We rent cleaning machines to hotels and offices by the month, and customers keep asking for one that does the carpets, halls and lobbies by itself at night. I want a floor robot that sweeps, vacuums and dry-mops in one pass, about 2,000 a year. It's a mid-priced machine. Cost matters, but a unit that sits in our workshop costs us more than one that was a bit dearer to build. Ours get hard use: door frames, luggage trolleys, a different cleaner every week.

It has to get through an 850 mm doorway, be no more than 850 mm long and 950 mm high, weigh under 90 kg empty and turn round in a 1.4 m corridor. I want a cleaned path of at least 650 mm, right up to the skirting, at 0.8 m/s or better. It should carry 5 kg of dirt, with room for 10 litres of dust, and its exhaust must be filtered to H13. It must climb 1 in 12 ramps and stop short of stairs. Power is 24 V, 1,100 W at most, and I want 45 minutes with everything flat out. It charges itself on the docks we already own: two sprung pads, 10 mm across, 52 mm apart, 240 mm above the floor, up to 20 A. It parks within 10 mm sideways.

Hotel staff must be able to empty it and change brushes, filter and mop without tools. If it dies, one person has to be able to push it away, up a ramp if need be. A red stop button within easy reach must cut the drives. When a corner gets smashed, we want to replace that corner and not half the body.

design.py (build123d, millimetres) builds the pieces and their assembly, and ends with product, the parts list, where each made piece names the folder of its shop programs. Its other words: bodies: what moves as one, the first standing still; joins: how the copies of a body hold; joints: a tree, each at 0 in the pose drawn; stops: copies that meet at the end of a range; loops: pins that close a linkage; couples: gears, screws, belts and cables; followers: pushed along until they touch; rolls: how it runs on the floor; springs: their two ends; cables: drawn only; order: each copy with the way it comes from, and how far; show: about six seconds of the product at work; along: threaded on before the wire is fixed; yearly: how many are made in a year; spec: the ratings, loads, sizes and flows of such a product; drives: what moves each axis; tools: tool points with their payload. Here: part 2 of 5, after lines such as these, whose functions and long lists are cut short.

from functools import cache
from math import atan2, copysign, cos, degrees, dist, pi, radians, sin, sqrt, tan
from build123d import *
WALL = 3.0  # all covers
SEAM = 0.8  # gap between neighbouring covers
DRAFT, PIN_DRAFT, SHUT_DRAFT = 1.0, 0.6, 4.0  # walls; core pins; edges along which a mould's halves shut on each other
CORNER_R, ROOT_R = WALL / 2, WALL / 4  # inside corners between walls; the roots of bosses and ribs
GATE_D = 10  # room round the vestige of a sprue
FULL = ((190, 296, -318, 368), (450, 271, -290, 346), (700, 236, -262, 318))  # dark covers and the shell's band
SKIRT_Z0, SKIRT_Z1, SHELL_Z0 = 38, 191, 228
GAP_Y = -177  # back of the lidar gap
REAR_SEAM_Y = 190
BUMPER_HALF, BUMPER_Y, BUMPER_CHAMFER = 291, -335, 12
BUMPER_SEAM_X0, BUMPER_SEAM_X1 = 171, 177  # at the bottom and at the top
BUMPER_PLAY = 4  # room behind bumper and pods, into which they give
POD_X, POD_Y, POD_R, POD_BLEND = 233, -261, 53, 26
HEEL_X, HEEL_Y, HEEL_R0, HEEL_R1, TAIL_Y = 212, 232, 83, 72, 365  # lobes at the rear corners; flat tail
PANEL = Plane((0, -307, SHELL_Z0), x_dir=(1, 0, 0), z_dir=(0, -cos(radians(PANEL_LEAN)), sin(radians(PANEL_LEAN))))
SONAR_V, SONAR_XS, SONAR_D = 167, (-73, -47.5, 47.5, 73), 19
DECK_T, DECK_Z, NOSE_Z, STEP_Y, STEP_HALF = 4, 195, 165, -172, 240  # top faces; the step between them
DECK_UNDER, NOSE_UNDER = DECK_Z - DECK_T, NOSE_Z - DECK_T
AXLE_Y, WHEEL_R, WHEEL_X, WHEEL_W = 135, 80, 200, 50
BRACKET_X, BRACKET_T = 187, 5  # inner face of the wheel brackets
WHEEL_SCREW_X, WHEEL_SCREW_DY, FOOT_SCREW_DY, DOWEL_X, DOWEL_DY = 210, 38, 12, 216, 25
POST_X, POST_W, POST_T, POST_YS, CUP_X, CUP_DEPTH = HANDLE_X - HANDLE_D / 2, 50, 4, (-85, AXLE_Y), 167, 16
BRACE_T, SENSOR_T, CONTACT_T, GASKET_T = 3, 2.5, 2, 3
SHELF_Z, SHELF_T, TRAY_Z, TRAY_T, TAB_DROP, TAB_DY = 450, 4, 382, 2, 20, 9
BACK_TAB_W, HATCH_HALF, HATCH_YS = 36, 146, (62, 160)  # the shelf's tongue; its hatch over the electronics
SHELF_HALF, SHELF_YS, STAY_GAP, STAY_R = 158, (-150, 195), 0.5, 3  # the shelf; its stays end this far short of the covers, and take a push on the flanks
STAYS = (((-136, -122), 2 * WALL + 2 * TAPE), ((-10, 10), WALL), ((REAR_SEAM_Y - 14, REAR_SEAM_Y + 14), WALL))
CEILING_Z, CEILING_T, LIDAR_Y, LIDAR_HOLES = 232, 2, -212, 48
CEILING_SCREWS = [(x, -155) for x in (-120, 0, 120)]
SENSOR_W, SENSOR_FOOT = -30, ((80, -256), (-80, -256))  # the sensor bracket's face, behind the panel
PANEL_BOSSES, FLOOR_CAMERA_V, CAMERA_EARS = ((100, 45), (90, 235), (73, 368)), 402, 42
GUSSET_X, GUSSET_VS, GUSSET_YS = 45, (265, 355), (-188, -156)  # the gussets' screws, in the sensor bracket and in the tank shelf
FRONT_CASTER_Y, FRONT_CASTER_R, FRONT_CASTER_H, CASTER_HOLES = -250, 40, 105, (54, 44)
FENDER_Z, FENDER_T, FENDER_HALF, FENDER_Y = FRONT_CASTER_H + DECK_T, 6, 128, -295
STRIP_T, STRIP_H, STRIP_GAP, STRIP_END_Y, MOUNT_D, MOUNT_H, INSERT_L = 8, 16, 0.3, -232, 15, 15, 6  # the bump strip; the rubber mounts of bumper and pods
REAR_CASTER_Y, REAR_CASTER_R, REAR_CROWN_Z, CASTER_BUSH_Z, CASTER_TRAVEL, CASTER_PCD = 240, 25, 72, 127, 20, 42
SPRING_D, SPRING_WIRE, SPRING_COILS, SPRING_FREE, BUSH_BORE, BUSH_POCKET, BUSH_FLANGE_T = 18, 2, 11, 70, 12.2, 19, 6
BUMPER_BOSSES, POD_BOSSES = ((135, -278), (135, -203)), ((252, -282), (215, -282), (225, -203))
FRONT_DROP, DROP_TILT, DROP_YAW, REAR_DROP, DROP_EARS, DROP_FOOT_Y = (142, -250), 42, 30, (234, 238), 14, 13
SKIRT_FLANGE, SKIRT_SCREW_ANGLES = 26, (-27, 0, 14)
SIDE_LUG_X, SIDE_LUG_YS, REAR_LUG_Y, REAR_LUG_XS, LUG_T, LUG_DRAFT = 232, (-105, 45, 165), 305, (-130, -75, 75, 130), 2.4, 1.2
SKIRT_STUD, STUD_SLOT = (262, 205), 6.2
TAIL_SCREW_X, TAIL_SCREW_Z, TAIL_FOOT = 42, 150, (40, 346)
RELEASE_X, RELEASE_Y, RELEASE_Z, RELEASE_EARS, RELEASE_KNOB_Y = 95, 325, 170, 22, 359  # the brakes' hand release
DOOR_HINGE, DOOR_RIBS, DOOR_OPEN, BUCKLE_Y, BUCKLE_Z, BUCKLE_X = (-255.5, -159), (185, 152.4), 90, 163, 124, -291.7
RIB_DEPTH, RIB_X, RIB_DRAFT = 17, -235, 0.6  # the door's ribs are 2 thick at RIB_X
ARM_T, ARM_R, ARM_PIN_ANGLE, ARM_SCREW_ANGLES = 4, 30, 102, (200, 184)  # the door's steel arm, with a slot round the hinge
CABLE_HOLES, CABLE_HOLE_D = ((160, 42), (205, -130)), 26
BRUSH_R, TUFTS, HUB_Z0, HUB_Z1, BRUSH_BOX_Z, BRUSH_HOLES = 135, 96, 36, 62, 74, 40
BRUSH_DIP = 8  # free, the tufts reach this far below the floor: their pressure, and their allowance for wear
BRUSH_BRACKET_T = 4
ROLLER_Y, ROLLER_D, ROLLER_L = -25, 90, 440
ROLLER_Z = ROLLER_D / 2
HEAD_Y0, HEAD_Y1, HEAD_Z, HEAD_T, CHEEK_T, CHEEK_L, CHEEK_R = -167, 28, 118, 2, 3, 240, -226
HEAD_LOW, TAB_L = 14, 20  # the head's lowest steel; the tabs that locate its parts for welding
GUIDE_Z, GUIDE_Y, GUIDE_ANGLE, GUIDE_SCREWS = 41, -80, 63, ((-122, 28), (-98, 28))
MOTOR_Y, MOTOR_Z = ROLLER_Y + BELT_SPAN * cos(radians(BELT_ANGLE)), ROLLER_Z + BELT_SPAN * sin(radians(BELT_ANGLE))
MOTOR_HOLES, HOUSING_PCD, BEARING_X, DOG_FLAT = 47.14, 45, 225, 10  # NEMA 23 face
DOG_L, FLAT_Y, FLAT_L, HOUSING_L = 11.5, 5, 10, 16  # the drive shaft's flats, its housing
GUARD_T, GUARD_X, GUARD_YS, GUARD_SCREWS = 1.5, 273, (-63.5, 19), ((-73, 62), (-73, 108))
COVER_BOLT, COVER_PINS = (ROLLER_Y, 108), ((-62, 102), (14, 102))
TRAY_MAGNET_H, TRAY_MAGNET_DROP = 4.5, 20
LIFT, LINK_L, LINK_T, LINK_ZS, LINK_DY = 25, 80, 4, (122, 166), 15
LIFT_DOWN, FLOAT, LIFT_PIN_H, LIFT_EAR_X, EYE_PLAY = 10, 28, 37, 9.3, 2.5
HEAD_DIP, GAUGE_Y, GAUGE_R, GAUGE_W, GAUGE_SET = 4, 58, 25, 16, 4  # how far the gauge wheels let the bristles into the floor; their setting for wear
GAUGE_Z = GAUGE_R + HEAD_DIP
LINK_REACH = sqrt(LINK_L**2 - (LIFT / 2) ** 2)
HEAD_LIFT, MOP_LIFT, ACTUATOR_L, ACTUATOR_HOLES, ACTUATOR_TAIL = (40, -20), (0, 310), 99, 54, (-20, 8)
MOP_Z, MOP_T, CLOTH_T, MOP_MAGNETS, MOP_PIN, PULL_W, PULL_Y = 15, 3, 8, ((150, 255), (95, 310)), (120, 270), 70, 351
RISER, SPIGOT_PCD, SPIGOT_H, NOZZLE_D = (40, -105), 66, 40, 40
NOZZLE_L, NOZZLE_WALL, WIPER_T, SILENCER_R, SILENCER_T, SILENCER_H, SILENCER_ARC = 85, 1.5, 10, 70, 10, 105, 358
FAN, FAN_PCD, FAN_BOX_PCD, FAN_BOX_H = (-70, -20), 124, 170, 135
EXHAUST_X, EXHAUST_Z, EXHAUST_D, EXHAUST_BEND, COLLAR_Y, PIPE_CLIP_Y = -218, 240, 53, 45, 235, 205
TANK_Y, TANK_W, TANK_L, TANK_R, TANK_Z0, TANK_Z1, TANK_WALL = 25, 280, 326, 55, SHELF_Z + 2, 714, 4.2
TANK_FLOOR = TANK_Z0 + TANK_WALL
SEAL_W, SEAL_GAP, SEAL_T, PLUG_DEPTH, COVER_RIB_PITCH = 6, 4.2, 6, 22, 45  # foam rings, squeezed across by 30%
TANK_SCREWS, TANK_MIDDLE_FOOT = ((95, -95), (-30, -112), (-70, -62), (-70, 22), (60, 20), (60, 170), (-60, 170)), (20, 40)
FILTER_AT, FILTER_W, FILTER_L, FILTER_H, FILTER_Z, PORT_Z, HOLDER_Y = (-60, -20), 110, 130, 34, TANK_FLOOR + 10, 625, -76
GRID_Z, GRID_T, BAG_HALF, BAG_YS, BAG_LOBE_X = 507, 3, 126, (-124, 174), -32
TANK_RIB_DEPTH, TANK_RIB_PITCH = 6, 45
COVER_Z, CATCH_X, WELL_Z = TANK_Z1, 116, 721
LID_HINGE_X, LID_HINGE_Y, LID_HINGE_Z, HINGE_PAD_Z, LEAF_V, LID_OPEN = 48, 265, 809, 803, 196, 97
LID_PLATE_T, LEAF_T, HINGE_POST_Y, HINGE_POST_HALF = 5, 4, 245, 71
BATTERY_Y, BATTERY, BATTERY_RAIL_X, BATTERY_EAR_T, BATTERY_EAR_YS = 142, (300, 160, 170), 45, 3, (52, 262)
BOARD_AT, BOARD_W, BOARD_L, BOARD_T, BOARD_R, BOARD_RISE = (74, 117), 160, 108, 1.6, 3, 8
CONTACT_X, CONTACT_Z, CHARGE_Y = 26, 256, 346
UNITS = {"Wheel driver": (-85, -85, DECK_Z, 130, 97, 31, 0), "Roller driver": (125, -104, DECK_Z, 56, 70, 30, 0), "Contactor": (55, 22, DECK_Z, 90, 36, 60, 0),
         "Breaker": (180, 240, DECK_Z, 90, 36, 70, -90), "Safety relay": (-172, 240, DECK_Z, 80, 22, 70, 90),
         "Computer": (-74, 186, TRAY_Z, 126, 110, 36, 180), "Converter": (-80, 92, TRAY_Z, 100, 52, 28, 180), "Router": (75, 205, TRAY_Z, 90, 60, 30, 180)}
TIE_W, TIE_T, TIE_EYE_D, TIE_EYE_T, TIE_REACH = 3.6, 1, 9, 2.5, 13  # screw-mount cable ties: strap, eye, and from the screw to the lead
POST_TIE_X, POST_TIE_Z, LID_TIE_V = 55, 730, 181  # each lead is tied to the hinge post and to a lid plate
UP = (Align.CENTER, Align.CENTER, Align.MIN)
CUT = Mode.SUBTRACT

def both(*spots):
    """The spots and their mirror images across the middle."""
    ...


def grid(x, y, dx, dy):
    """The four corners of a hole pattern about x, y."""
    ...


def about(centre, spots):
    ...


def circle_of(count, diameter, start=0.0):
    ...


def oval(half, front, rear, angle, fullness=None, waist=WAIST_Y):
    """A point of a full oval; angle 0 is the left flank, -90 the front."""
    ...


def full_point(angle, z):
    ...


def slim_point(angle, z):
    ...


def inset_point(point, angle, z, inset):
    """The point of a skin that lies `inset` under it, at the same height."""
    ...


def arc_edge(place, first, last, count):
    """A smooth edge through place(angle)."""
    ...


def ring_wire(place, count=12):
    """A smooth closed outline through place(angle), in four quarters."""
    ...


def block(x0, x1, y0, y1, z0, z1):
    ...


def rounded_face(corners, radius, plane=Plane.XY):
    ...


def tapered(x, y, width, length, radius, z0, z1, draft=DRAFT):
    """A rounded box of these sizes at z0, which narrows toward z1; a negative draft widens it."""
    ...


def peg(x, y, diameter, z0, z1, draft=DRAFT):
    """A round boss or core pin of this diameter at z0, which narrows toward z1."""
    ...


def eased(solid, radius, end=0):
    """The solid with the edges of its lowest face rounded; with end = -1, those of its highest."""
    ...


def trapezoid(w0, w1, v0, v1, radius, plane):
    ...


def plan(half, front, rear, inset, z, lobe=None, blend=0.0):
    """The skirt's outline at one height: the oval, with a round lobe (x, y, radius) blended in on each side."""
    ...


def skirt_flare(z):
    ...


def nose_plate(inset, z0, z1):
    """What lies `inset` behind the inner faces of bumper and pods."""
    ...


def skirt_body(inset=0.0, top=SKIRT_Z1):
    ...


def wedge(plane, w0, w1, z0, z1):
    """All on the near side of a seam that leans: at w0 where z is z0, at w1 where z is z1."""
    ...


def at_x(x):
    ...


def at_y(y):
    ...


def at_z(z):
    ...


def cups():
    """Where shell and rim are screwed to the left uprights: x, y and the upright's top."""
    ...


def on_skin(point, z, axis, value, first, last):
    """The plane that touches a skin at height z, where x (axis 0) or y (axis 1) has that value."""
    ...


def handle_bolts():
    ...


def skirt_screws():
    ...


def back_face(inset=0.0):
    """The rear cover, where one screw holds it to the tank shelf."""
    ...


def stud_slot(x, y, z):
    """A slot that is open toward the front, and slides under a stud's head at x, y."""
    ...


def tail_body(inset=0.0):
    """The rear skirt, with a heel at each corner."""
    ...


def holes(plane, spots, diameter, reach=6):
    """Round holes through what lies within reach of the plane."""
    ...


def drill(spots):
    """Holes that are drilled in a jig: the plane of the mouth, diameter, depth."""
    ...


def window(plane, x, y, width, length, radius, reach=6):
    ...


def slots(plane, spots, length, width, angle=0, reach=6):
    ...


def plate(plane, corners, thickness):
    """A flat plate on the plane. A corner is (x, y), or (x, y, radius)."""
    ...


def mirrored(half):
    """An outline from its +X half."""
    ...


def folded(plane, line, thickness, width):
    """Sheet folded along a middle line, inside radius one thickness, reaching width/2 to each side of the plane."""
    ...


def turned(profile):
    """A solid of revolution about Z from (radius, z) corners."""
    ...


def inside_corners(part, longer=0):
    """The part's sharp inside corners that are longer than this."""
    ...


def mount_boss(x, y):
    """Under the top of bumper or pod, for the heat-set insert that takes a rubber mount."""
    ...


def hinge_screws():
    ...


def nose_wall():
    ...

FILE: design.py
def bumper_side(shift):
    """What lies between the two seams of the bumper."""
    half = wedge(at_y(0), BUMPER_SEAM_X0 + shift, BUMPER_SEAM_X1 + shift, SKIRT_Z0, SKIRT_Z1)
    return half & half.mirror(Plane.YZ)


def ahead_of_gap(shift=0.0):
    return wedge(at_x(0), GAP_Y - BUMPER_PLAY + shift, GAP_Y - BUMPER_PLAY - 1.5 + shift, SKIRT_Z0, SKIRT_Z1)


def make_bumper():
    with BuildPart() as bumper:
        add(nose_wall() & bumper_side(-SEAM / 2) & ahead_of_gap())
        for x, y in both(*BUMPER_BOSSES):
            mount_boss(x, y)
        fillet(inside_corners(bumper, 18), CORNER_R)
    return bumper.part


@cache
def make_pod_left():
    with BuildPart() as pod:
        add((nose_wall() & block(0, 400, -400, 0, 0, 300) & ahead_of_gap()) - bumper_side(SEAM / 2))
        fillet(inside_corners(pod), CORNER_R)
        for x, y in POD_BOSSES:
            mount_boss(x, y)
        fillet(inside_corners(pod, 20), CORNER_R)
    return pod.part


def make_pod_right():
    with BuildPart() as pod:
        add(make_pod_left().mirror(Plane.YZ))
    return pod.part


def flank_span(shift=0.0):
    """What lies between the pod and the rear skirt."""
    return wedge(at_x(0), REAR_SEAM_Y - SEAM / 2 + shift, REAR_SEAM_Y - SEAM / 2 - 1.5 + shift, SKIRT_Z0, SKIRT_Z1) - wedge(at_x(0), GAP_Y + SEAM / 2 - shift, GAP_Y + SEAM / 2 + 1.5 - shift, SKIRT_Z0, SKIRT_Z1)


def make_skirt():
    with BuildPart() as skirt:
        add(skirt_body() & flank_span() & block(0, 400, -400, 400, 0, 300))
        add(skirt_body(WALL, SKIRT_Z1 - WALL), mode=CUT)
        fillet(inside_corners(skirt), CORNER_R)
        add([skirt_body(SKIRT_FLANGE, 220), block(0, STEP_HALF + 4, -200, STEP_Y + 9, 170, 200)], mode=CUT)
        holes(at_z(SKIRT_Z1), skirt_screws(), 4.5)
    return skirt.part


def rib_half(x):
    return 1 + (RIB_X - x) * tan(radians(RIB_DRAFT))


def door_moulding():
    span = block(-400, 0, GAP_Y + 2, REAR_SEAM_Y - 2, 0, SKIRT_Z1 - 0.5)
    with BuildPart() as door:
        add((skirt_body() & span) - skirt_body(WALL, 220))
        for z in DOOR_RIBS:  # ribs, which carry the hinge
            rib = plate(at_y(BUCKLE_Y - 38), [(x, z + s * rib_half(x)) for x, s in ((-300, -1), (RIB_X, -1), (RIB_X, 1), (-300, 1))], BUCKLE_Y - 38 - GAP_Y - 4)
            add((rib & skirt_body(1.5, 220)) - (skirt_body(RIB_DEPTH, 230) - peg(*DOOR_HINGE, 17, 100, 200, 0)))
        fillet(inside_corners(door, 50), CORNER_R)
        seat = Plane((BUCKLE_X, BUCKLE_Y, BUCKLE_Z), z_dir=(1, 0, 0)).location
        add(seat * turned([(0, 0), (14, 0), (14.3, 3.5), (14, 8), (0, 8)]))
        add(seat * peg(0, 0, 22.2, -2, 10, -DRAFT), mode=CUT)
    return door.part


def arm_screws():
    return [tuple(inset_point(full_point, a, SKIRT_Z1, 10.5))[:2] for a in ARM_SCREW_ANGLES]


def door_holes():
    """Through both ribs: the key for the arm's screws passes the lower one."""
    return [(Plane((x, y, DOOR_RIBS[0] + rib_half(x))), d, DOOR_RIBS[0] - DOOR_RIBS[1] + 5) for (x, y), d in zip((DOOR_HINGE, *arm_screws()), (8.2, 4.5, 4.5))]


def round_hinge(radius, angle):
    return radius * cos(radians(angle)), radius * sin(radians(angle))


def make_door_arm():
    """About the hinge. The end of its slot stops the open door on a pin in the deck."""
    near, far = about((-DOOR_HINGE[0], -DOOR_HINGE[1]), arm_screws())
    first, reach = ARM_PIN_ANGLE - DOOR_OPEN, ARM_R + 8
    with BuildPart() as arm:
        add(plate(Plane.XY, [(-6, -8, 7), (reach, -3, 4), (reach + 1, 16, 20), (20, reach, 20), (near[0] + 24, near[1] + 8, 20), (far[0] + 7, far[1] + 8, 4), (far[0] - 6, far[1] + 8, 4),
                             (near[0] - 6, near[1], 100)], ARM_T))
        with BuildSketch() as slot:
            SlotArc(Edge.make_circle(ARM_R, start_angle=first + 0.4, end_angle=ARM_PIN_ANGLE + 1), 6.5)
        extrude(slot.sketch, ARM_T, mode=CUT)
        holes(Plane.XY, [(0, 0)], 8.2)
        holes(Plane.XY, [near, far], 4)
    return arm.part


def make_door():
    with BuildPart() as door:
        add(door_moulding())
        drill(door_holes())
    return door.part


def behind_seam(shift=0.0):
    return wedge(at_x(0), REAR_SEAM_Y + SEAM / 2 - shift, REAR_SEAM_Y + SEAM / 2 + 1.5 - shift, SKIRT_Z0, SKIRT_Z1)


def tail_face(inset=0.0):
    """The flat of the rear skirt, at the height of its screws."""
    return Plane((0, TAIL_Y + skirt_flare(TAIL_SCREW_Z), TAIL_SCREW_Z), x_dir=(1, 0, 0), z_dir=(0, cos(radians(DRAFT)), sin(radians(DRAFT)))).offset(-inset)


@cache
def rear_skirt_moulding():
    """The left half: each rear corner is replaced alone."""
    with BuildPart() as skirt:
        add(tail_body() - behind_seam())
        add(tail_body(WALL), mode=CUT)
        fillet(inside_corners(skirt).filter_by_position(Axis.Z, SKIRT_Z1 - WALL - 0.1, SKIRT_Z1), CORNER_R)
        tabs = [tapered(x + copysign(10, x), y - 3, 40, 30, 4, 0, 230, 0) for x, y in both(SKIRT_STUD)]
        add([skirt_body(14, 220).cut(*tabs), block(-66, 66, 300, TAIL_Y - WALL - 0.2, 170, 200), *(stud_slot(x, y, SKIRT_Z1) for x, y in both(SKIRT_STUD))], mode=CUT)
        add(wedge(at_y(0), SEAM / 2, SEAM / 2 + 1.5, SKIRT_Z0, SKIRT_Z1), mode=CUT)
    return skirt.part


def rear_skirt_holes():
    knob = Plane((RELEASE_X, TAIL_Y + 0.5, RELEASE_Z), z_dir=(0, 1, 0))
    return [*((Plane(tail_face().from_local_coords(spot), z_dir=tail_face().z_dir), 4.5, 5) for spot in both((TAIL_SCREW_X, 0))), (knob, 25, 8)]


def make_rear_skirt_left():
    with BuildPart() as skirt:
        add(rear_skirt_moulding())
        drill(rear_skirt_holes())
    return skirt.part


def make_rear_skirt_right():
    """Without the hole for the brakes' knob, which lies on the left."""
    with BuildPart() as skirt:
        add(rear_skirt_moulding().mirror(Plane.YZ))
        drill(rear_skirt_holes())
    return skirt.part


def make_tufts():
    """As they stand on the floor, which bends each tuft up by BRUSH_DIP at its tip."""
    with BuildPart() as brush:
        root, free_tip = Vector(37, 0, HUB_Z0 + 4), Vector(BRUSH_R - 0.8, 0, 2.14 - BRUSH_DIP)
        sections = [Plane(root + (free_tip - root) * s + Vector(0, 0, BRUSH_DIP * s * s * (3 - s) / 2), x_dir=(0, 1, 0), z_dir=free_tip - root + Vector(0, 0, BRUSH_DIP * 1.5 * s * (2 - s)))
                    for s in (0, 0.5, 1)]
        tuft = Solid.make_loft([rounded_face(circle_of(8, d, 22.5), 0, plane).outer_wire() for plane, d in zip(sections, (2.4, 3.7, 4.9))])  # a bundle of bristles as one strand
        add(turned([(31, HUB_Z0), (40, HUB_Z0), (40, HUB_Z0 + 8), (31, HUB_Z0 + 8)]).fuse(Compound([tuft.rotate(Axis.Z, 360 * k / TUFTS) for k in range(TUFTS)])))
    return brush.part


# ================================================================ frame: folded steel, all of it
def wheel_screws():
    return both(*((WHEEL_SCREW_X, AXLE_Y + dy) for dy in (-WHEEL_SCREW_DY, WHEEL_SCREW_DY)))


def foot_screws(post):
    return both(*((WHEEL_SCREW_X, POST_YS[post] + dy) for dy in (-FOOT_SCREW_DY, FOOT_SCREW_DY)))


def unit_place(name):
    return Pos(*UNITS[name][:3]) * Rot(0, 0, UNITS[name][6])


def unit_screws(*names):
    return [tuple((unit_place(name) * Pos(side * (UNITS[name][3] / 2 + 6))).position)[:2] for name in names for side in (1, -1)]


def front_drop(side):
    """A front drop sensor's place on the lidar shelf, turned outward."""
    return Pos(side * FRONT_DROP[0], FRONT_DROP[1], CEILING_Z) * Rot(0, 0, side * DROP_YAW)


def pod_screws():
    return both(*BUMPER_BOSSES, *POD_BOSSES)


DRIVERS, SWITCHGEAR, TRAY_UNITS = ("Wheel driver", "Roller driver"), ("Contactor", "Breaker", "Safety relay"), ("Computer", "Converter", "Router")
CLINCH = {4: (5.4, 7.9, 2), 5: (6.4, 8.7, 2), 6: (8.7, 11, 4), 8: (10.5, 12.7, 5.5)}  # self-clinching nuts by thread: shank, body, height
BATTERY_STUDS, BATTERY_SCREWS = (both((BATTERY_RAIL_X, y)) for y in BATTERY_EAR_YS)
COVER_SCREWS, COVER_STUDS = both(*((SIDE_LUG_X, y) for y in SIDE_LUG_YS)), [(x, REAR_LUG_Y) for x in REAR_LUG_XS]
SPIGOT_SCREWS = about(RISER, circle_of(3, SPIGOT_PCD, 90))
BUSH_SCREWS = about((0, REAR_CASTER_Y), circle_of(3, CASTER_PCD, 90))
CASTER_BRACKET_SCREWS = grid(0, FRONT_CASTER_Y, 134, 44)
BRUSH_BRACKET_SCREWS = both((POD_X - 58, POD_Y - 9), (POD_X - 58, POD_Y + 9))
DOWELS = both((DOWEL_X, AXLE_Y - DOWEL_DY), (DOWEL_X, AXLE_Y + DOWEL_DY))
HEAD_LIFT_SCREWS, MOP_LIFT_SCREWS = about(HEAD_LIFT, both((ACTUATOR_HOLES / 2, 0))), about(MOP_LIFT, [(x, 0) for x in ACTUATOR_TAIL])
DROP_FOOT = both((DROP_EARS, DROP_FOOT_Y))
FRONT_DROP_SCREWS = [tuple((front_drop(side) * Pos(*spot)).position)[:2] for side in (1, -1) for spot in DROP_FOOT]
REAR_DROP_SCREWS = both(*about(REAR_DROP, [(0, -DROP_EARS), (0, DROP_EARS)]))
RELEASE_SCREWS = about((RELEASE_X, RELEASE_Y), both((RELEASE_EARS, 0)))
GUSSET_SCREWS, GUSSET_FEET = (both(*((GUSSET_X, at) for at in row)) for row in (GUSSET_VS, GUSSET_YS))
CHARGE_SCREWS = both((56, CHARGE_Y))
DOOR_STOP = tuple(inset_point(full_point, 164, SKIRT_Z1, RIB_DEPTH + 7))[:2]
ARM_PIN, = about(DOOR_HINGE, [round_hinge(ARM_R, ARM_PIN_ANGLE)])

def make_deck():
    middle = DECK_T / 2
    with BuildPart() as deck:
        add(folded(Plane.YZ, [(-200, NOSE_Z - middle), (STEP_Y, NOSE_Z - middle), (STEP_Y, DECK_Z - middle), (-140, DECK_Z - middle)], DECK_T, 2 * STEP_HALF))
        floor = Solid.extrude(Face(plan(*FULL[0][1:], WALL + 2.5, DECK_UNDER)), (0, 0, DECK_T))
        add((floor & block(-400, 400, STEP_Y + 1, TAIL_Y - 9, 0, 300)) - block(-STEP_HALF - 5, STEP_HALF + 5, -200, -158, 0, 300))
        add(nose_plate(STRIP_T + STRIP_GAP, NOSE_UNDER, NOSE_Z) & block(-400, 400, -400, -195, 0, 300))  # its edge backs the bump strip
        top, nose = at_z(DECK_Z), at_z(NOSE_Z)
        window(top, 189, MOTOR_Y, 136, 74, 8)  # the roller motor rises through here
        holes(top, both(*CABLE_HOLES), CABLE_HOLE_D)
        holes(top, [RISER], NOZZLE_D + 6)
        holes(top, [HEAD_LIFT], 24)
        holes(top, [(0, REAR_CASTER_Y)], 12.6)
        holes(top, wheel_screws() + foot_screws(1), 9)
        holes(top, foot_screws(0), CLINCH[8][0])
        holes(top, BATTERY_SCREWS, CLINCH[6][0])
        holes(top, [DOOR_HINGE], 6.1)
        holes(top, [ARM_PIN, *DOWELS], 6)
        holes(top, [*COVER_SCREWS, *COVER_STUDS, *BATTERY_STUDS, *both(SKIRT_STUD), *skirt_screws(), *unit_screws(*DRIVERS, *SWITCHGEAR), *SPIGOT_SCREWS, *CEILING_SCREWS,
                    *HEAD_LIFT_SCREWS, *BUSH_SCREWS, *CHARGE_SCREWS, *both(TAIL_FOOT), *RELEASE_SCREWS, (EXHAUST_X, PIPE_CLIP_Y), DOOR_STOP], 4)
        holes(top, MOP_LIFT_SCREWS, 4.5)
        holes(top, REAR_DROP_SCREWS, 3)
        holes(nose, pod_screws(), 4.5)
        holes(nose, CASTER_BRACKET_SCREWS, CLINCH[6][0])
        holes(nose, BRUSH_BRACKET_SCREWS, 4)
    return deck.part


def make_wheel_bracket():
    """About the axle, the leg's inner face at x = 0."""
    top = DECK_UNDER - WHEEL_R - BRACKET_T / 2
    with BuildPart() as bracket:
        add(folded(Plane.XZ, [(BRACKET_T / 2, 0), (BRACKET_T / 2, top), (39, top)], BRACKET_T, 100) & block(-5, 50, -60, 60, 30, 200))
        add(plate(Plane.YZ, mirrored([(50, 30), (24, -24, 14)]), BRACKET_T))
        add(Solid.make_cylinder(8.15, 20, at_x(-5)) & block(-10, 20, -6.65, 6.65, -20, 20), mode=CUT)  # takes the axle's flats
        holes(Plane.YZ, [(y, z - WHEEL_R) for y in (-LINK_DY, LINK_DY) for z in LINK_ZS], 6)
        holes(at_z(top), [(WHEEL_SCREW_X - BRACKET_X, s * dy) for s in (1, -1) for dy in (WHEEL_SCREW_DY, FOOT_SCREW_DY)], CLINCH[8][0])
        holes(at_z(top), [(DOWEL_X - BRACKET_X, s * DOWEL_DY) for s in (1, -1)], 6.1)
    return bracket.part


def tab_screws(z):
    """Along y and z from an upright's middle and foot: the two screws of a shelf whose top is at z."""
    return [(dy, z - TAB_DROP - DECK_Z) for dy in (-TAB_DY, TAB_DY)]


def upright(post):
    """A channel on the deck, its web's outer face at x = 0: a foot outward, a tab inward."""
    high, half = cups()[post][2] - DECK_Z, POST_T / 2
    with BuildPart() as part:
        add(folded(Plane.XZ, [(33, half), (-half, half), (-half, high - half), (CUP_X - POST_X - 11, high - half)], POST_T, POST_W))
        add(folded(at_z(high / 2), [(-24, -POST_W / 2 - 7), (-half, -POST_W / 2 - 7), (-half, POST_W / 2 + 7), (-24, POST_W / 2 + 7)], POST_T, high - 70))
        holes(Plane.XY, [(WHEEL_SCREW_X - POST_X, dy) for dy in (-FOOT_SCREW_DY, FOOT_SCREW_DY)], 9)
        holes(at_z(high), [(CUP_X - POST_X, 0)], CLINCH[6][0])
        holes(Plane.YZ, tab_screws(SHELF_Z), 4.5)
        if post:
            holes(Plane.YZ, tab_screws(TRAY_Z), 5.5)
            holes(Plane.YZ, [(s * (y - AXLE_Y), z - DECK_Z) for y, z in handle_bolts() for s in (1, -1)], 6.6)
    return part.part


def make_front_upright():
    return upright(0)


def make_rear_upright():
    return upright(1)


def shelf_tabs(z, thickness, ys, hole=4):
    """Tabs that reach into the uprights and are folded down."""
    x, middle = POST_X - POST_T - thickness / 2, z - thickness / 2
    for y in ys:
        add(folded(at_y(y), [(-x, z - TAB_DROP - 10), (-x, middle), (x, middle), (x, z - TAB_DROP - 10)], thickness, 40))
        holes(Plane.YZ, [(y + dy, h + DECK_Z) for dy, h in tab_screws(z)], hole, reach=200)


FAN_SCREWS, FAN_BOX_SCREWS = about(FAN, circle_of(3, FAN_PCD, 0)), about(FAN, circle_of(4, FAN_BOX_PCD, 45))
POST_SCREWS = both((9, LID_HINGE_Y))
BOARD_SCREWS = grid(0, 0, BOARD_W - 10, BOARD_L - 10)


def stay(ys, depth):
    """Corners of an arm of the tank shelf that backs a cover from inside."""
    faces = [on_skin(full_point, SHELF_Z, 1, y, -60, 60) for y in ys]
    tips = [(face.origin.X - (depth + STAY_GAP) / face.z_dir.X, y, STAY_R) for face, y in zip(faces, ys)]
    return [(SHELF_HALF, ys[0], STAY_R), *tips, (SHELF_HALF, ys[1], STAY_R)]


def make_tank_shelf():
    front, rear = SHELF_YS
    flank = [(SHELF_HALF, front, 8), *(corner for ys, depth in STAYS for corner in stay(ys, depth)), (SHELF_HALF, rear, STAY_R)]
    with BuildPart() as shelf:
        add(plate(at_z(SHELF_Z - SHELF_T), mirrored([(GUSSET_X + 25, GUSSET_YS[0] - 12, 8), (GUSSET_X + 25, front, 10), *flank]), SHELF_T))
        shelf_tabs(SHELF_Z, SHELF_T, POST_YS)
        back, z = back_face(WALL + 0.1 + SHELF_T / 2), SHELF_Z - SHELF_T / 2
        low = back.from_local_coords((0, 10, 0))
        add(folded(Plane.YZ, [(190, z), (low.Y + (z - low.Z) * back.y_dir.Y / back.y_dir.Z, z), (low.Y, low.Z)], SHELF_T, BACK_TAB_W))  # for the hinge post and the rear cover
        holes(back, [(0, 0)], 4)
        window(at_z(SHELF_Z), 0, sum(HATCH_YS) / 2, 2 * HATCH_HALF, HATCH_YS[1] - HATCH_YS[0], 3)
        holes(at_z(SHELF_Z), [RISER, FAN], 44)
        holes(at_z(SHELF_Z), [TANK_MIDDLE_FOOT], GATE_D)  # clears the vestige of the tank's gate
        holes(at_z(SHELF_Z), [*TANK_SCREWS, *SPIGOT_SCREWS, *FAN_SCREWS, *FAN_BOX_SCREWS, *POST_SCREWS, *GUSSET_FEET], 4)
    return shelf.part


def make_hinge_post():
    """Stands on the shelf's tongue, and carries the lid's hinges through the rim."""
    low, top, end = SHELF_Z + POST_T / 2, HINGE_PAD_Z - WALL - POST_T / 2, LID_HINGE_Y + 8
    taper = mirrored([(BACK_TAB_W / 2, low - 5), (BACK_TAB_W / 2, low + 25), (HINGE_POST_HALF, top - 25), (HINGE_POST_HALF, top + 5)])
    with BuildPart() as post:
        add(folded(Plane.YZ, [(end, low), (HINGE_POST_Y, low), (HINGE_POST_Y, top), (end, top)], POST_T, 2 * HINGE_POST_HALF + 2) & plate(at_y(300), taper, 100))
        holes(at_z(low), POST_SCREWS, 4.5)
        holes(at_z(top), hinge_screws(), 4)
        holes(at_y(HINGE_POST_Y), both((POST_TIE_X - TIE_REACH, POST_TIE_Z)), 4)  # for the cable ties
    return post.part


def make_electronics_tray():
    with BuildPart() as tray:
        add(plate(at_z(TRAY_Z - TRAY_T), mirrored([(158, 60, 8), (158, 244, 8)]), TRAY_T))
        add(folded(Plane.YZ, [(200, TRAY_Z - 1), (251, TRAY_Z - 1), (251, TRAY_Z + 12)], TRAY_T, 280))
        shelf_tabs(TRAY_Z, TRAY_T, POST_YS[1:], CLINCH[5][0])
        holes(at_z(TRAY_Z), unit_screws(*TRAY_UNITS), CLINCH[4][0])
        holes(at_z(TRAY_Z), about(BOARD_AT, BOARD_SCREWS), 4.2)
    return tray.part


def make_lidar_shelf():
    """Back wall and ceiling of the lidar gap."""
    middle = CEILING_T / 2
    with BuildPart() as shelf:
        add(folded(Plane.YZ, [(-147, DECK_Z + middle), (GAP_Y + 2, DECK_Z + middle), (GAP_Y + 2, CEILING_Z - middle), (-186, CEILING_Z - middle)], CEILING_T, 492))
        ceiling = Solid.extrude(Face(ring_wire(lambda a: inset_point(slim_point, a, CEILING_Z, WALL + 1.5))), (0, 0, -CEILING_T))
        add(ceiling & block(-400, 400, -400, -185, 0, 300))
        for x in (1, -1):
            add(plate(at_z(CEILING_Z - 5), [(x * 246, -180), (x * 238, -186.5), (x * 260, -186.5)], 10), mode=CUT)
        top = at_z(CEILING_Z)
        holes(top, [(0, LIDAR_Y)], 48)
        holes(top, grid(0, LIDAR_Y, LIDAR_HOLES, LIDAR_HOLES - 8), 3.4)
        holes(top, SENSOR_FOOT, 4.5)
        holes(top, FRONT_DROP_SCREWS, 3.4)
        for side in (1, -1):
            window(Plane(front_drop(side)), 0, -11, 16, 16, 3)
        holes(at_z(DECK_Z), CEILING_SCREWS, 4.5)
    return shelf.part


def make_sensor_bracket():
    face, t = PANEL.offset(SENSOR_W), SENSOR_T
    low, high = (face.from_local_coords((0, v, -t / 2)) for v in (0, 30))
    corner = low + (high - low) * ((CEILING_Z + t / 2 - low.Z) / (high.Z - low.Z))
    with BuildPart() as bracket:
        add(folded(Plane.YZ, [(-246, corner.Z), (corner.Y, corner.Z), (high.Y, high.Z)], t, 236))
        add(plate(face.offset(-t), mirrored([(118, 30), (84, FLOOR_CAMERA_V + 12, 10)]), t))
        window(face, 0, SONAR_V, 176, 46, 8)  # plugs of the ultrasonic sensors
        window(face, 0, 292, 50, 120, 12)
        holes(face, GUSSET_SCREWS, CLINCH[4][0])
        holes(face, both(*PANEL_BOSSES), 4.8)
        holes(face, both((CAMERA_EARS, FLOOR_CAMERA_V)), 3.4)
        holes(face, [(0, FLOOR_CAMERA_V - 6)], 16)
        holes(at_z(CEILING_Z), SENSOR_FOOT, CLINCH[4][0])
    return bracket.part


def make_gusset():
    """Ties the sensor bracket, and the lidar shelf under it, to the tank shelf. Its screws lie at x = 0."""
    t, web, edge, leg = SENSOR_T, -14, 10, 12
    back, z = PANEL.offset(SENSOR_W - 1.5 * t), SHELF_Z + t / 2
    head = Plane(back.from_local_coords((0, sum(GUSSET_VS) / 2, 0)), x_dir=(1, 0, 0), z_dir=back.y_dir)
    high, long = GUSSET_VS[1] - GUSSET_VS[0] + 2 * edge, GUSSET_YS[1] - GUSSET_YS[0] + 2 * edge
    with BuildPart() as gusset:
        add(folded(head, [(edge, 0), (web, 0), (web, leg)], t, high))
        add(plate(at_x(web - t / 2), [*(tuple(head.from_local_coords((0, leg, s * high / 2)))[1:] for s in (1, -1)), (GUSSET_YS[0] - edge, z + leg), (GUSSET_YS[1] + edge, z + leg)], t))
        add(folded(at_y(sum(GUSSET_YS) / 2), [(edge, z), (web, z), (web, z + leg)], t, long))
        holes(back, [(0, v) for v in GUSSET_VS], 4.5)
        holes(at_z(z), [(0, y) for y in GUSSET_YS], 4.5)
    return gusset.part


def make_caster_bracket():
    top, low = NOSE_UNDER - 2, FRONT_CASTER_H + 2
    with BuildPart() as bracket:
        add(folded(Plane.XZ, [(-79, top), (-47, top), (-47, low), (47, low), (47, top), (79, top)], DECK_T, 70))
        holes(at_z(top), about((0, -FRONT_CASTER_Y), CASTER_BRACKET_SCREWS), 6.6)
        holes(at_z(low), grid(0, 0, *CASTER_HOLES), 6.6)
    return bracket.part


def bumper_point(angle, z, inset):
    """On the bumper, `inset` behind its inner face."""
    flare = (SKIRT_Z1 - BUMPER_CHAMFER - z) * tan(radians(1.1))
    return inset_point(lambda a, h: Vector(*oval(BUMPER_HALF, BUMPER_Y, FULL[0][3], a), h), angle, z, WALL + inset - flare)


def make_fender():
    """Takes the front caster's screws, and stops the bumper's lower edge once the strip is flat."""
    edge = arc_edge(lambda a: bumper_point(a, FENDER_Z + FENDER_T, STRIP_T + STRIP_GAP), -120, -60, 10)
    back = [edge @ 1, Vector(160, -200, FENDER_Z + FENDER_T), Vector(-160, -200, FENDER_Z + FENDER_T), edge @ 0]
    with BuildPart() as fender:
        add(plate(at_z(FENDER_Z), mirrored([(38, FRONT_CASTER_Y + 33, 5), (38, FENDER_Y, 6), (FENDER_HALF, FENDER_Y, 3), (FENDER_HALF, BUMPER_Y)]), FENDER_T))
        extrude(Face(Wire([edge, *(Edge.make_line(a, b) for a, b in zip(back, back[1:]))])), FENDER_T, dir=(0, 0, -1), mode=Mode.INTERSECT)
        holes(at_z(FENDER_Z + FENDER_T / 2), grid(0, FRONT_CASTER_Y, *CASTER_HOLES), 6)
    return fender.part


def make_brush_bracket():
    """About the brush's axis."""
    t = BRUSH_BRACKET_T
    top, low = NOSE_UNDER - t / 2, BRUSH_BOX_Z - t / 2
    with BuildPart() as bracket:
        add(folded(Plane.XZ, [(-67, top), (-39, top), (-39, low), (0, low)], t, 34))  # narrow, so that the pod can give
        add(tapered(0, 0, 56, 56, 6, BRUSH_BOX_Z - t, BRUSH_BOX_Z, 0))
        holes(at_z(top), about((-POD_X, -POD_Y), BRUSH_BRACKET_SCREWS[::2]), 4.5)
        holes(at_z(low), [(0, 0)], 18.2)
        holes(at_z(low), grid(0, 0, BRUSH_HOLES, BRUSH_HOLES), 4.5)
    return bracket.part


def make_tail_bracket():
    face, top = tail_face(WALL + DECK_T / 2), DECK_UNDER - DECK_T / 2
    high, low = (face.from_local_coords((0, v, 0)) for v in (TAIL_SCREW_Z - top, 12))
    with BuildPart() as bracket:
        add(folded(Plane.YZ, [(TAIL_FOOT[1] - 9, top), (high.Y, top), (low.Y, low.Z)], DECK_T, 128))
        holes(at_z(DECK_UNDER), both(TAIL_FOOT), 4.5)
        holes(face, both((TAIL_SCREW_X, 0)), 4)
    return bracket.part


def make_charge_contact():
    with BuildPart() as contact:
        add(folded(Plane.YZ, [(-26, 1), (19, 1), (19, -32)], CONTACT_T, 34))
        holes(Plane.XY, [(0, 0), (0, -19)], 5.5)
    return contact.part


def make_caster_spring():
    return washer(SPRING_D - 2 * SPRING_WIRE, SPRING_D, CASTER_BUSH_Z - REAR_CROWN_Z)


def make_caster_bush():
    """Its flange's face at z = 0. The spring sits in its pocket, and its end stops the stem's collar."""
    length, seat, r, pocket = DECK_UNDER - REAR_CROWN_Z - CASTER_TRAVEL, DECK_UNDER - CASTER_BUSH_Z, BUSH_BORE / 2, BUSH_POCKET / 2
    with BuildPart() as bush:
        add(turned([(r, -0.5), (r + 0.5, 0), (28, 0), (28, -BUSH_FLANGE_T), (16, -BUSH_FLANGE_T), (16, 0.5 - length), (15.5, -length),
                    (pocket + 0.5, -length), (pocket, 0.5 - length), (pocket, -seat), (r, -seat)]))
        holes(Plane.XY, circle_of(3, CASTER_PCD, 90), 4.5, reach=7)
    return bush.part


# ================================================================ cleaning head and mop
HEAD_PIVOT_Y, MOP_PIVOT_Y = AXLE_Y - LINK_DY - LINK_REACH, AXLE_Y + LINK_DY + LINK_REACH
PIVOT_ZS = [z - LIFT / 2 for z in LINK_ZS]
TRAY_Y0, TRAY_Y1, TRAY_TOP, TRAY_END = HEAD_Y0 + 5.5, GUIDE_Y - 1, HEAD_Z - 4, CHEEK_L - TRAY_MAGNET_H + 0.25
LIP_W, LIP_T = 34, 2
RAMP_L, FLAP_FROM, FLAP_W, FLAP_T, FLAP_PITCH = 16, 3, 26, 1.5, 25
CHEEK_TABS = ((-48, HEAD_Z - HEAD_T / 2, TAB_L, HEAD_T), (HEAD_Y1 - HEAD_T / 2, 70, HEAD_T, TAB_L))  # y, z, and their sizes along y and z
EAR_TAB_Z = 80


def tab_slot(plane, x, y, width, length):
    window(plane, x, y, width + 0.2, length + 0.2, 0)


def head_housing_sheet():
    y0, y1, z = HEAD_Y0 + 1, HEAD_Y1 - 1, HEAD_Z - 1
    with BuildPart() as housing:
        add(folded(at_x((CHEEK_L + CHEEK_R) / 2), [(y0, GUIDE_Z - 4), (y0, z), (y1, z), (y1, HEAD_LOW)], HEAD_T, CHEEK_L - CHEEK_R))
        add([block(CHEEK_R - CHEEK_T + 0.5, CHEEK_L + CHEEK_T - 0.5, y - long / 2, y + long / 2, h - high / 2, h + high / 2) for y, h, long, high in CHEEK_TABS])
        holes(at_z(HEAD_Z), [RISER], NOZZLE_D + 0.3)
        for side in (1, -1):
            tab_slot(at_z(HEAD_Z), HEAD_LIFT[0] + side * LIFT_EAR_X, HEAD_LIFT[1], LINK_T, TAB_L)
            tab_slot(at_y(HEAD_Y1), side * (BRACKET_X + LINK_T / 2), EAR_TAB_Z, LINK_T, TAB_L)
    return housing.part


def make_head_housing():
    """The edges of both lips are broken, for the hand that takes out the tray or the roller."""
    with BuildPart() as housing:
        add(head_housing_sheet())
        chamfer(housing.edges().filter_by(Axis.X).filter_by_position(Axis.Z, 0, GUIDE_Z), 0.3)
    return housing.part


def cheek_outline(extra=()):
    top = HEAD_Z + 8
    return [(HEAD_Y0 - 6, 30, 3), (-130, 19, 10), (-75, HEAD_LOW, 10), (HEAD_Y1 + 8, HEAD_LOW, 3), (HEAD_Y1 + 8, top, 3), *extra, (HEAD_Y0 - 6, top, 3)]


def make_drive_cheek():
    face, side, top, front, step = at_x(CHEEK_L), 32, MOTOR_Z + 32, GUARD_YS[0] - 2, MOTOR_Z + 10  # the step closes the back of the belt guard
    with BuildPart() as cheek:
        add(plate(face, cheek_outline([(MOTOR_Y + side, HEAD_Z + 8, 3), (MOTOR_Y + side, top, 5), (MOTOR_Y - side, top, 5), (MOTOR_Y - side, step, 4),
                                       (front, step, 4), (front, HEAD_Z + 8, 6)]), CHEEK_T))
        holes(face, [(ROLLER_Y, ROLLER_Z)], 34.2)
        holes(face, GUARD_SCREWS, CLINCH[4][0])
        holes(face, about((ROLLER_Y, ROLLER_Z), circle_of(3, HOUSING_PCD, 90)) + list(GUIDE_SCREWS), 4.5)
        slots(face, [(MOTOR_Y, MOTOR_Z)], 41, 38.4, 90)  # the motor slides to tension the belt
        slots(face, grid(MOTOR_Y, MOTOR_Z, MOTOR_HOLES, MOTOR_HOLES), 8, 5.5, 90)
        for tab in CHEEK_TABS:
            tab_slot(face, *tab)
    return cheek.part


def make_belt_guard():
    (front, rear), seat, floor = GUARD_YS, CHEEK_L + CHEEK_T + GUARD_T / 2, HEAD_LOW + GUARD_T / 2
    low, high = floor + 5.5, MOTOR_Z + 3
    with BuildPart() as guard:
        add(folded(at_z((low + high) / 2), [(seat, front - 17), (seat, front), (GUARD_X, front), (GUARD_X, rear), (seat + 4, rear)], GUARD_T, high - low))
        add(folded(at_y((front + rear) / 2), [(GUARD_X, 40), (GUARD_X, floor), (seat + 4, floor)], GUARD_T, rear - front - 10))
        for y0, y1 in ((front + 5, MOTOR_Y - 16), (MOTOR_Y + 16, rear - 5)):  # closes the top on each side of the motor's pulley
            add(folded(at_y((y0 + y1) / 2), [(GUARD_X, high - 20), (GUARD_X, high + 5.5), (seat + 4, high + 5.5)], GUARD_T, y1 - y0))
        holes(at_x(seat), GUARD_SCREWS, 4.5)
    return guard.part


def make_service_cheek():
    face = at_x(CHEEK_R - CHEEK_T)
    with BuildPart() as cheek:
        add(plate(face, cheek_outline(), CHEEK_T))
        slots(face, [(ROLLER_Y, ROLLER_Z - 30)], ROLLER_D + 63, ROLLER_D + 3, 90)  # the roller comes out here
        window(face, (TRAY_Y0 + TRAY_Y1) / 2, (GUIDE_Z + TRAY_TOP) / 2 + 0.5, TRAY_Y1 - TRAY_Y0 + 2, TRAY_TOP - GUIDE_Z + 2, 1)
        holes(face, GUIDE_SCREWS, 4.5)
        holes(face, [COVER_BOLT], CLINCH[6][0])
        holes(face, COVER_PINS, 4)
        for tab in CHEEK_TABS:
            tab_slot(face, *tab)
    return cheek.part


def make_link_ear():
    """Carries two links and a gauge wheel, which is set higher in its slot as the bristles wear."""
    top, low, tab = PIVOT_ZS[1] + 10, GAUGE_Z - 12, HEAD_Y1 - HEAD_T
    with BuildPart() as ear:
        add(plate(Plane.YZ, [(HEAD_Y1, 42), (GAUGE_Y - 12, low, 6), (GAUGE_Y + 13, low, 8), (GAUGE_Y + 13, 48, 12), (HEAD_PIVOT_Y + 11, 90, 10), (HEAD_PIVOT_Y + 11, top, 8), (HEAD_Y1, top, 8),
                             (HEAD_Y1, EAR_TAB_Z + TAB_L / 2), (tab, EAR_TAB_Z + TAB_L / 2), (tab, EAR_TAB_Z - TAB_L / 2), (HEAD_Y1, EAR_TAB_Z - TAB_L / 2)], LINK_T))
        holes(Plane.YZ, [(HEAD_PIVOT_Y, z) for z in PIVOT_ZS], 6)
        slots(Plane.YZ, [(GAUGE_Y, GAUGE_Z + GAUGE_SET / 2)], 8.5 + GAUGE_SET, 8.5, 90)
    return ear.part


def make_lift_ear():
    """About its foot. The lift's pin carries it by the top of the upright slot, and leaves it free to rise."""
    with BuildPart() as ear:
        add(plate(at_x(-LINK_T / 2), mirrored([(TAB_L / 2, -HEAD_T), (TAB_L / 2, 0), (16, 0), (12, LIFT_PIN_H + 9, 5)]), LINK_T))
        slots(Plane.YZ, [(0, LIFT_PIN_H - FLOAT / 2)], FLOAT + 6.1, 6.4, 90)
    return ear.part


def make_nozzle():
    with BuildPart() as nozzle:
        Cylinder(NOZZLE_D / 2, NOZZLE_L, align=UP)
        Hole(NOZZLE_D / 2 - NOZZLE_WALL)
    return nozzle.part


def ramp():
    """The guide plate's ramp: origin at its bend, y down the slope, z toward the roller."""
    way = Vector(0, cos(radians(GUIDE_ANGLE)), -sin(radians(GUIDE_ANGLE)))
    return Plane(((CHEEK_L + CHEEK_R) / 2, GUIDE_Y, GUIDE_Z - 1), x_dir=(1, 0, 0), z_dir=(0, -way.Z, way.Y))


def make_guide_plate():
    z, end = GUIDE_Z - 1, ramp().from_local_coords((0, RAMP_L, 0))
    with BuildPart() as guide:
        add(folded(at_x(end.X), [(HEAD_Y0 + 2.5, z), (GUIDE_Y, z), (end.Y, end.Z)], HEAD_T, CHEEK_L - CHEEK_R - 14))
        add(folded(at_y(-110), [(CHEEK_R + 1, 21), (CHEEK_R + 1, z), (CHEEK_L - 1, z), (CHEEK_L - 1, 21)], HEAD_T, 42))
        holes(Plane.YZ, GUIDE_SCREWS, CLINCH[4][0], reach=300)
    return guide.part


def make_lip():
    with BuildPart() as lip:
        Box(CHEEK_L - CHEEK_R - 16, LIP_W, LIP_T, align=UP)
    return lip.part


def make_litter_flap():
    """Ahead of the roller. Its fingers end 9 mm above the floor at work, and fold back over larger litter."""
    length, slit = CHEEK_L - CHEEK_R - 16, FLAP_FROM + FLAP_W - RAMP_L
    with BuildPart() as flap:
        Box(length, FLAP_W, FLAP_T, align=UP)
        with Locations((0, (FLAP_W - slit) / 2)), GridLocations(FLAP_PITCH, 0, length // FLAP_PITCH - 1, 1):
            Box(3, slit, FLAP_T, align=UP, mode=CUT)
    return flap.part


def tray_box(inset, top=0.0):
    x0, x1 = CHEEK_R - CHEEK_T - 1, TRAY_END
    return tapered((x0 + x1) / 2, (TRAY_Y0 + TRAY_Y1) / 2, x1 - x0 - 2 * inset, TRAY_Y1 - TRAY_Y0 - 2 * inset, 8 - inset, TRAY_TOP + top, GUIDE_Z + inset)


def tray_mouth(grow=0.0):
    return Solid.extrude(Face(trapezoid(426 + 2 * grow, 432 + 2 * grow, GUIDE_Z + 20 - grow, TRAY_TOP + 30, 6, at_y(TRAY_Y1 + 15).shift_origin((5, TRAY_Y1 + 15, 0)))), (0, -25, 0))


def tray_end(inset=0.0):
    """The tray's inner end, where its magnet sits."""
    top = Plane((TRAY_END, (TRAY_Y0 + TRAY_Y1) / 2, TRAY_TOP), x_dir=(0, 1, 0), z_dir=(cos(radians(DRAFT)), 0, -sin(radians(DRAFT))))
    return Plane(top.from_local_coords((0, -TRAY_MAGNET_DROP, -inset)), top.x_dir, top.z_dir)


def tray_holes():
    return [(tray_end(), 3.2, 4)]


def tray_moulding():
    with BuildPart() as tray:
        add(tray_box(0))
        add(tapered(CHEEK_R - 10, (TRAY_Y0 + TRAY_Y1) / 2, 22, 50, 6, TRAY_TOP, TRAY_TOP - 2.5))  # pull
        add([tray_box(2, 1), tray_mouth()], mode=CUT)
    return tray.part


def make_tray():
    with BuildPart() as tray:
        add(tray_moulding())
        drill(tray_holes())
    return tray.part


def make_bearing_housing():
    """Along the roller's axis, from its inner face; two 6001 bearings in a 28 N7 seat."""
    with BuildPart() as housing:
        add(turned([(14.5, 0), (26.5, 0), (27, 0.5), (27, HOUSING_L), (17, HOUSING_L), (17, 18.5), (16.5, 19), (11.5, 19), (11.5, 17), (13.99, 17), (13.99, 0.5)]))
        holes(at_z(8), circle_of(3, HOUSING_PCD, 90), 4, reach=9)
    return housing.part


def make_drive_shaft():
    """From the face that bears on the inner bearing: the dog below, the pulley's seat above."""
    with BuildPart() as shaft:
        add(turned([(0, -16), (11, -16), (12, -15), (12, -2), (8, -2), (8, 0), (6, 0), (6, 42.5), (5.5, 43), (0, 43)]))
        add([block(-15, 15, y, y + 10, -17, DOG_L - 16) for y in (DOG_FLAT / 2, -DOG_FLAT / 2 - 10)], mode=CUT)
        add(block(-6, 6, FLAT_Y, 7, 43 - FLAT_L, 44), mode=CUT)  # flat for the set screw
    return shaft.part


def make_roller_plug():
    """From the cover's inner face: hair shield and bearing spigot above, grip below. The shield bears on the cover; the press only keeps the two together."""
    with BuildPart() as plug:
        add(turned([(0, -12), (11.5, -12), (12.05, -11.5), (12.05, 0), (27, 0), (27, 5), (8, 5), (8, 8), (5.98, 8), (5.98, 16.5), (5.48, 17), (0, 17)]))
    return plug.part


def make_roller_cover():
    face = at_x(CHEEK_R - CHEEK_T - 2)
    with BuildPart() as cover:
        add(plate(face, [(ROLLER_Y - 52, HEAD_LOW, 5), (ROLLER_Y + 54, HEAD_LOW, 5), (ROLLER_Y + 54, HEAD_Z, 10), (ROLLER_Y - 52, HEAD_Z, 10)], HEAD_T))
        holes(face, [(ROLLER_Y, ROLLER_Z)], 24)
        holes(face, [COVER_BOLT], 6.6)
        holes(face, COVER_PINS, 4.3)
    return cover.part


def make_link():
    with BuildPart() as link:
        with BuildSketch():
            SlotCenterToCenter(LINK_L, 20)
        extrude(amount=LINK_T / 2, both=True)
        holes(Plane.XY, both((LINK_L / 2, 0)), 10)
    return link.part


def mop_outline(wide):
    """Round the rear caster, and inside the rear skirt."""
    return mirrored([(55, 292, 25), (55, 222, 5), (wide, 222, 3), (wide, 296, 30), (105, 342, 40)])[::-1]

def make_mop_carrier():
    """Two horns lead the mop plate's pull into a notch, and so its slots onto the two pins."""
    x, z, notch = BRACKET_X + LINK_T / 2, MOP_Z - LINK_T / 2, PULL_W / 2 + 0.3
    with BuildPart() as carrier:
        ears = folded(at_y(MOP_PIVOT_Y + 5), [(-x, PIVOT_ZS[1] + 10), (-x, z), (x, z), (x, PIVOT_ZS[1] + 10)], LINK_T, 32)
        add(ears - block(-100, 100, 0, 400, 0, 50))
        add(plate(at_z(MOP_Z - LINK_T), mop_outline(BRACKET_X - 10), LINK_T))
        add(plate(at_z(MOP_Z - LINK_T), mirrored([(notch + 20, 335), (notch + 20, PULL_Y + 7, 4), (notch + 10, PULL_Y + 7), (notch, PULL_Y + 1), (notch, PULL_Y - 1.5 * MOP_T - 0.2)]), LINK_T))
        holes(Plane.YZ, [(MOP_PIVOT_Y, h) for h in PIVOT_ZS], 6, reach=300)
        holes(at_z(MOP_Z), both(MOP_PIN), 4)
        for side in (1, -1):
            tab_slot(at_z(MOP_Z), MOP_LIFT[0] + side * LIFT_EAR_X, MOP_LIFT[1], LINK_T, TAB_L)
    return carrier.part


def make_mop_plate():
    z = CLOTH_T + MOP_T / 2
    with BuildPart() as mop:
        add(plate(at_z(CLOTH_T), mop_outline(220), MOP_T))
        add(folded(Plane.YZ, [(330, z), (PULL_Y, z), (PULL_Y, 30)], MOP_T, PULL_W))  # pull
        holes(at_z(CLOTH_T), both(*MOP_MAGNETS), 12.2)
        slots(at_z(CLOTH_T), both((MOP_PIN[0], MOP_PIN[1] + 1.7)), 8.5, 5, 90)  # the pins take the cloth's drag at the front ends
    return mop.part


def make_mop_cloth():
    with BuildPart() as cloth:
        add(plate(Plane.XY, mop_outline(222), CLOTH_T))
    return cloth.part


def make_brush_hub():
    """A white cone, cored from below; the shaft's cross pin drives it by two slots."""
    with BuildPart() as hub:
        add(turned([(0, 44), (8.1, 44), (8.4, HUB_Z1 - 3), (22, HUB_Z1 - 3), (28.4, HUB_Z0 + 8), (28.6, HUB_Z0), (30.95, HUB_Z0), (30.85, HUB_Z0 + 8.5), (24, HUB_Z1), (0, HUB_Z1)]))
        fillet(inside_corners(hub, 100), CORNER_R)
        add(tapered(0, 0, 22, 8.4, 3, HUB_Z1 - 2, HUB_Z1 - 9))  # walls of the slots
        add(turned([(0, HUB_Z1), (4.7, HUB_Z1), (4.25, HUB_Z1 - 0.5), (4.05, 46), (0, 46)]), mode=CUT)
        add(tapered(0, 0, 16.6, 3.3, 1, HUB_Z1 - 6.5, HUB_Z1 + 1, -DRAFT), mode=CUT)
    return hub.part


# ================================================================ air path
def make_hose_spigot():
    with BuildPart() as spigot:
        add(turned([(22.5, 0), (38, 0), (37.95, 4), (25.2, 4), (24.9, SPIGOT_H - 2), (24, SPIGOT_H), (22.1, SPIGOT_H)]))
        fillet(inside_corners(spigot), CORNER_R)
        holes(Plane.XY, circle_of(3, SPIGOT_PCD, 90), 4.5)
    return spigot.part


def washer(bore, outside, thickness):
    with BuildPart() as ring:
        Cylinder(outside / 2, thickness, align=UP)
        Hole(bore / 2)
    return ring.part


def make_nozzle_seal():
    """Square in section; the nozzle squeezes it by a quarter."""
    return washer(NOZZLE_D - WIPER_T / 2, NOZZLE_D + 1.5 * WIPER_T, WIPER_T)


def make_port_gasket():
    return washer(46, 58, GASKET_T)


def tank_outline(inset, z0, z1, draft=0.0):
    return tapered(0, TANK_Y, TANK_W - 2 * inset, TANK_L - 2 * inset, TANK_R - inset, z0, z1, draft)


def tank_box(inset, top=0.0):
    return tank_outline(inset, TANK_Z1 + top, TANK_Z0 + inset, DRAFT)


def filter_box(grow, z0, z1, draft=0.0):
    return tapered(*FILTER_AT, FILTER_W + 2 * grow, FILTER_L + 2 * grow, 3 + grow, z0, z1, draft)


def tank_rib():
    """From the foot of a wall, inward along X: holds the bag off the wall, so that the air gets round it."""
    def section(z, depth):
        wall, root = -(z - TANK_FLOOR) * tan(radians(DRAFT)), 0.5 + (depth + 1) * tan(radians(17))
        return Wire.make_polygon([(wall + depth, -0.5, z), (wall + depth, 0.5, z), (wall - 1, root, z), (wall - 1, -root, z)])

    return Solid.make_loft([section(TANK_FLOOR - 1, TANK_RIB_DEPTH), section(COVER_Z - PLUG_DEPTH - 4, 2.5)], True)


def make_tank():
    floor, frame, inset = TANK_FLOOR, FILTER_Z + 20, TANK_WALL + (TANK_Z1 - TANK_FLOOR) * tan(radians(DRAFT))
    x, y, rib_ys = TANK_W / 2 - inset, TANK_L / 2 - inset, [TANK_Y + k * TANK_RIB_PITCH for k in range(-2, 3)]
    ribs = [*(Pos(-side * x, at) * Rot(0, 0, 90 - 90 * side) for side in (1, -1) for at in rib_ys),
            *(Pos(k * TANK_RIB_PITCH, TANK_Y + y) * Rot(0, 0, -90) for k in (-1, 0, 1)), Pos(FILTER_AT[0], TANK_Y - y) * Rot(0, 0, 90)]
    with BuildPart() as tank:
        add(eased(tank_box(0), 1.5 * TANK_WALL))
        add([eased(tank_box(TANK_WALL, 1), TANK_WALL / 2), tank_outline(TANK_WALL + 0.3, TANK_Z1 - 2.4, TANK_Z1 + 0.1, -45)], mode=CUT)  # with a lead-in for the seal
        add([peg(x, y, 12, SHELF_Z, TANK_Z0 + 1, -3) for x, y in TANK_SCREWS])  # feet
        add(peg(*TANK_MIDDLE_FOOT, 14, SHELF_Z, TANK_Z0 + 1, -30))
        add(filter_box(SEAL_GAP + TANK_WALL, floor - 1, frame, 0.6))  # filter frame
        fillet(inside_corners(tank).filter_by_position(Axis.Z, floor - 0.1, floor + 0.1), TANK_WALL / 2)
        add([peg(*RISER, 50, floor - 1, floor + 14, 1), peg(*RISER, 55, TANK_Z0, floor - 0.5, -DRAFT)])  # pipe socket, and the flat seat of its gasket
        add([tank_rib().moved(place) for place in ribs])
        add([tapered(0, 112, 2, 90, 0.6, GRID_Z, floor - 1, -0.6), *(tapered(*spot, 11, 2, 0.6, GRID_Z, floor - 1, -0.6) for spot in both(*((BAG_HALF + 1.5, at) for at in rib_ys)))])  # carry the grid
        add([peg(*RISER, 44.2, floor, floor + 15, -0.5), eased(filter_box(SEAL_GAP - 0.2, floor, frame + 1, -0.6), TANK_WALL / 2)], mode=CUT)
        add([tapered(FILTER_AT[0], FILTER_AT[1] + dy, FILTER_W + 2 * SEAL_GAP + 2, 2.4, 0.6, floor - 1, FILTER_Z) for dy in (5 - FILTER_L / 2, FILTER_L / 2 - 5)])  # the air gathers between these
        add([peg(*port, 40, TANK_Z0 - 1, floor + 1, -DRAFT) for port in (RISER, FAN)], mode=CUT)
        add(peg(*TANK_MIDDLE_FOOT, 9, SHELF_Z + 3.2, floor + 1, -30), mode=CUT)
        holes(at_z(TANK_Z0), TANK_SCREWS, 4.5, reach=5)
    return tank.part


def bag_outline(inset=0.0, room=14):
    """With this room behind the holder, and forward beside it."""
    half, front, rear, step, lobe = BAG_HALF - inset, BAG_YS[0] + inset, BAG_YS[1] - inset, HOLDER_Y + room + inset, BAG_LOBE_X - inset
    return [(half, step, 15 - inset), (half, rear, 42 - inset), (-half, rear, 42 - inset), (-half, front, 42 - inset), (lobe, front, 15 - inset), (lobe, step, 4 + inset)]


def make_bag_grid():
    """Carries the bag 10 mm above the filter, and lets the air out through the whole of its floor. It lifts out past the inlet pipe."""
    with BuildPart() as grid_plate:
        add(plate(Plane.XY, bag_outline(room=30), GRID_T))
        slots(Plane.XY, [*((x, y) for x in range(-87, 88, 58) for y in range(-32, 153, 16)), *((-79, y) for y in range(-96, -47, 16))], 48, 10)
    return grid_plate.part


def make_filter_seal():
    with BuildPart() as seal:
        add(filter_box(SEAL_W, 0, SEAL_T))
        add(filter_box(0, -1, SEAL_T + 1), mode=CUT)
    return seal.part


PLUG_INSET, GUSSET_DEPTH = TANK_WALL + SEAL_GAP, 6


def make_tank_gasket():
    """Round the cover's plug."""
    with BuildPart() as gasket:
        add(tank_outline(PLUG_INSET - SEAL_W + 0.15, 0, SEAL_T))
        add(tank_outline(PLUG_INSET + 0.15, -1, SEAL_T + 1), mode=CUT)
    return gasket.part
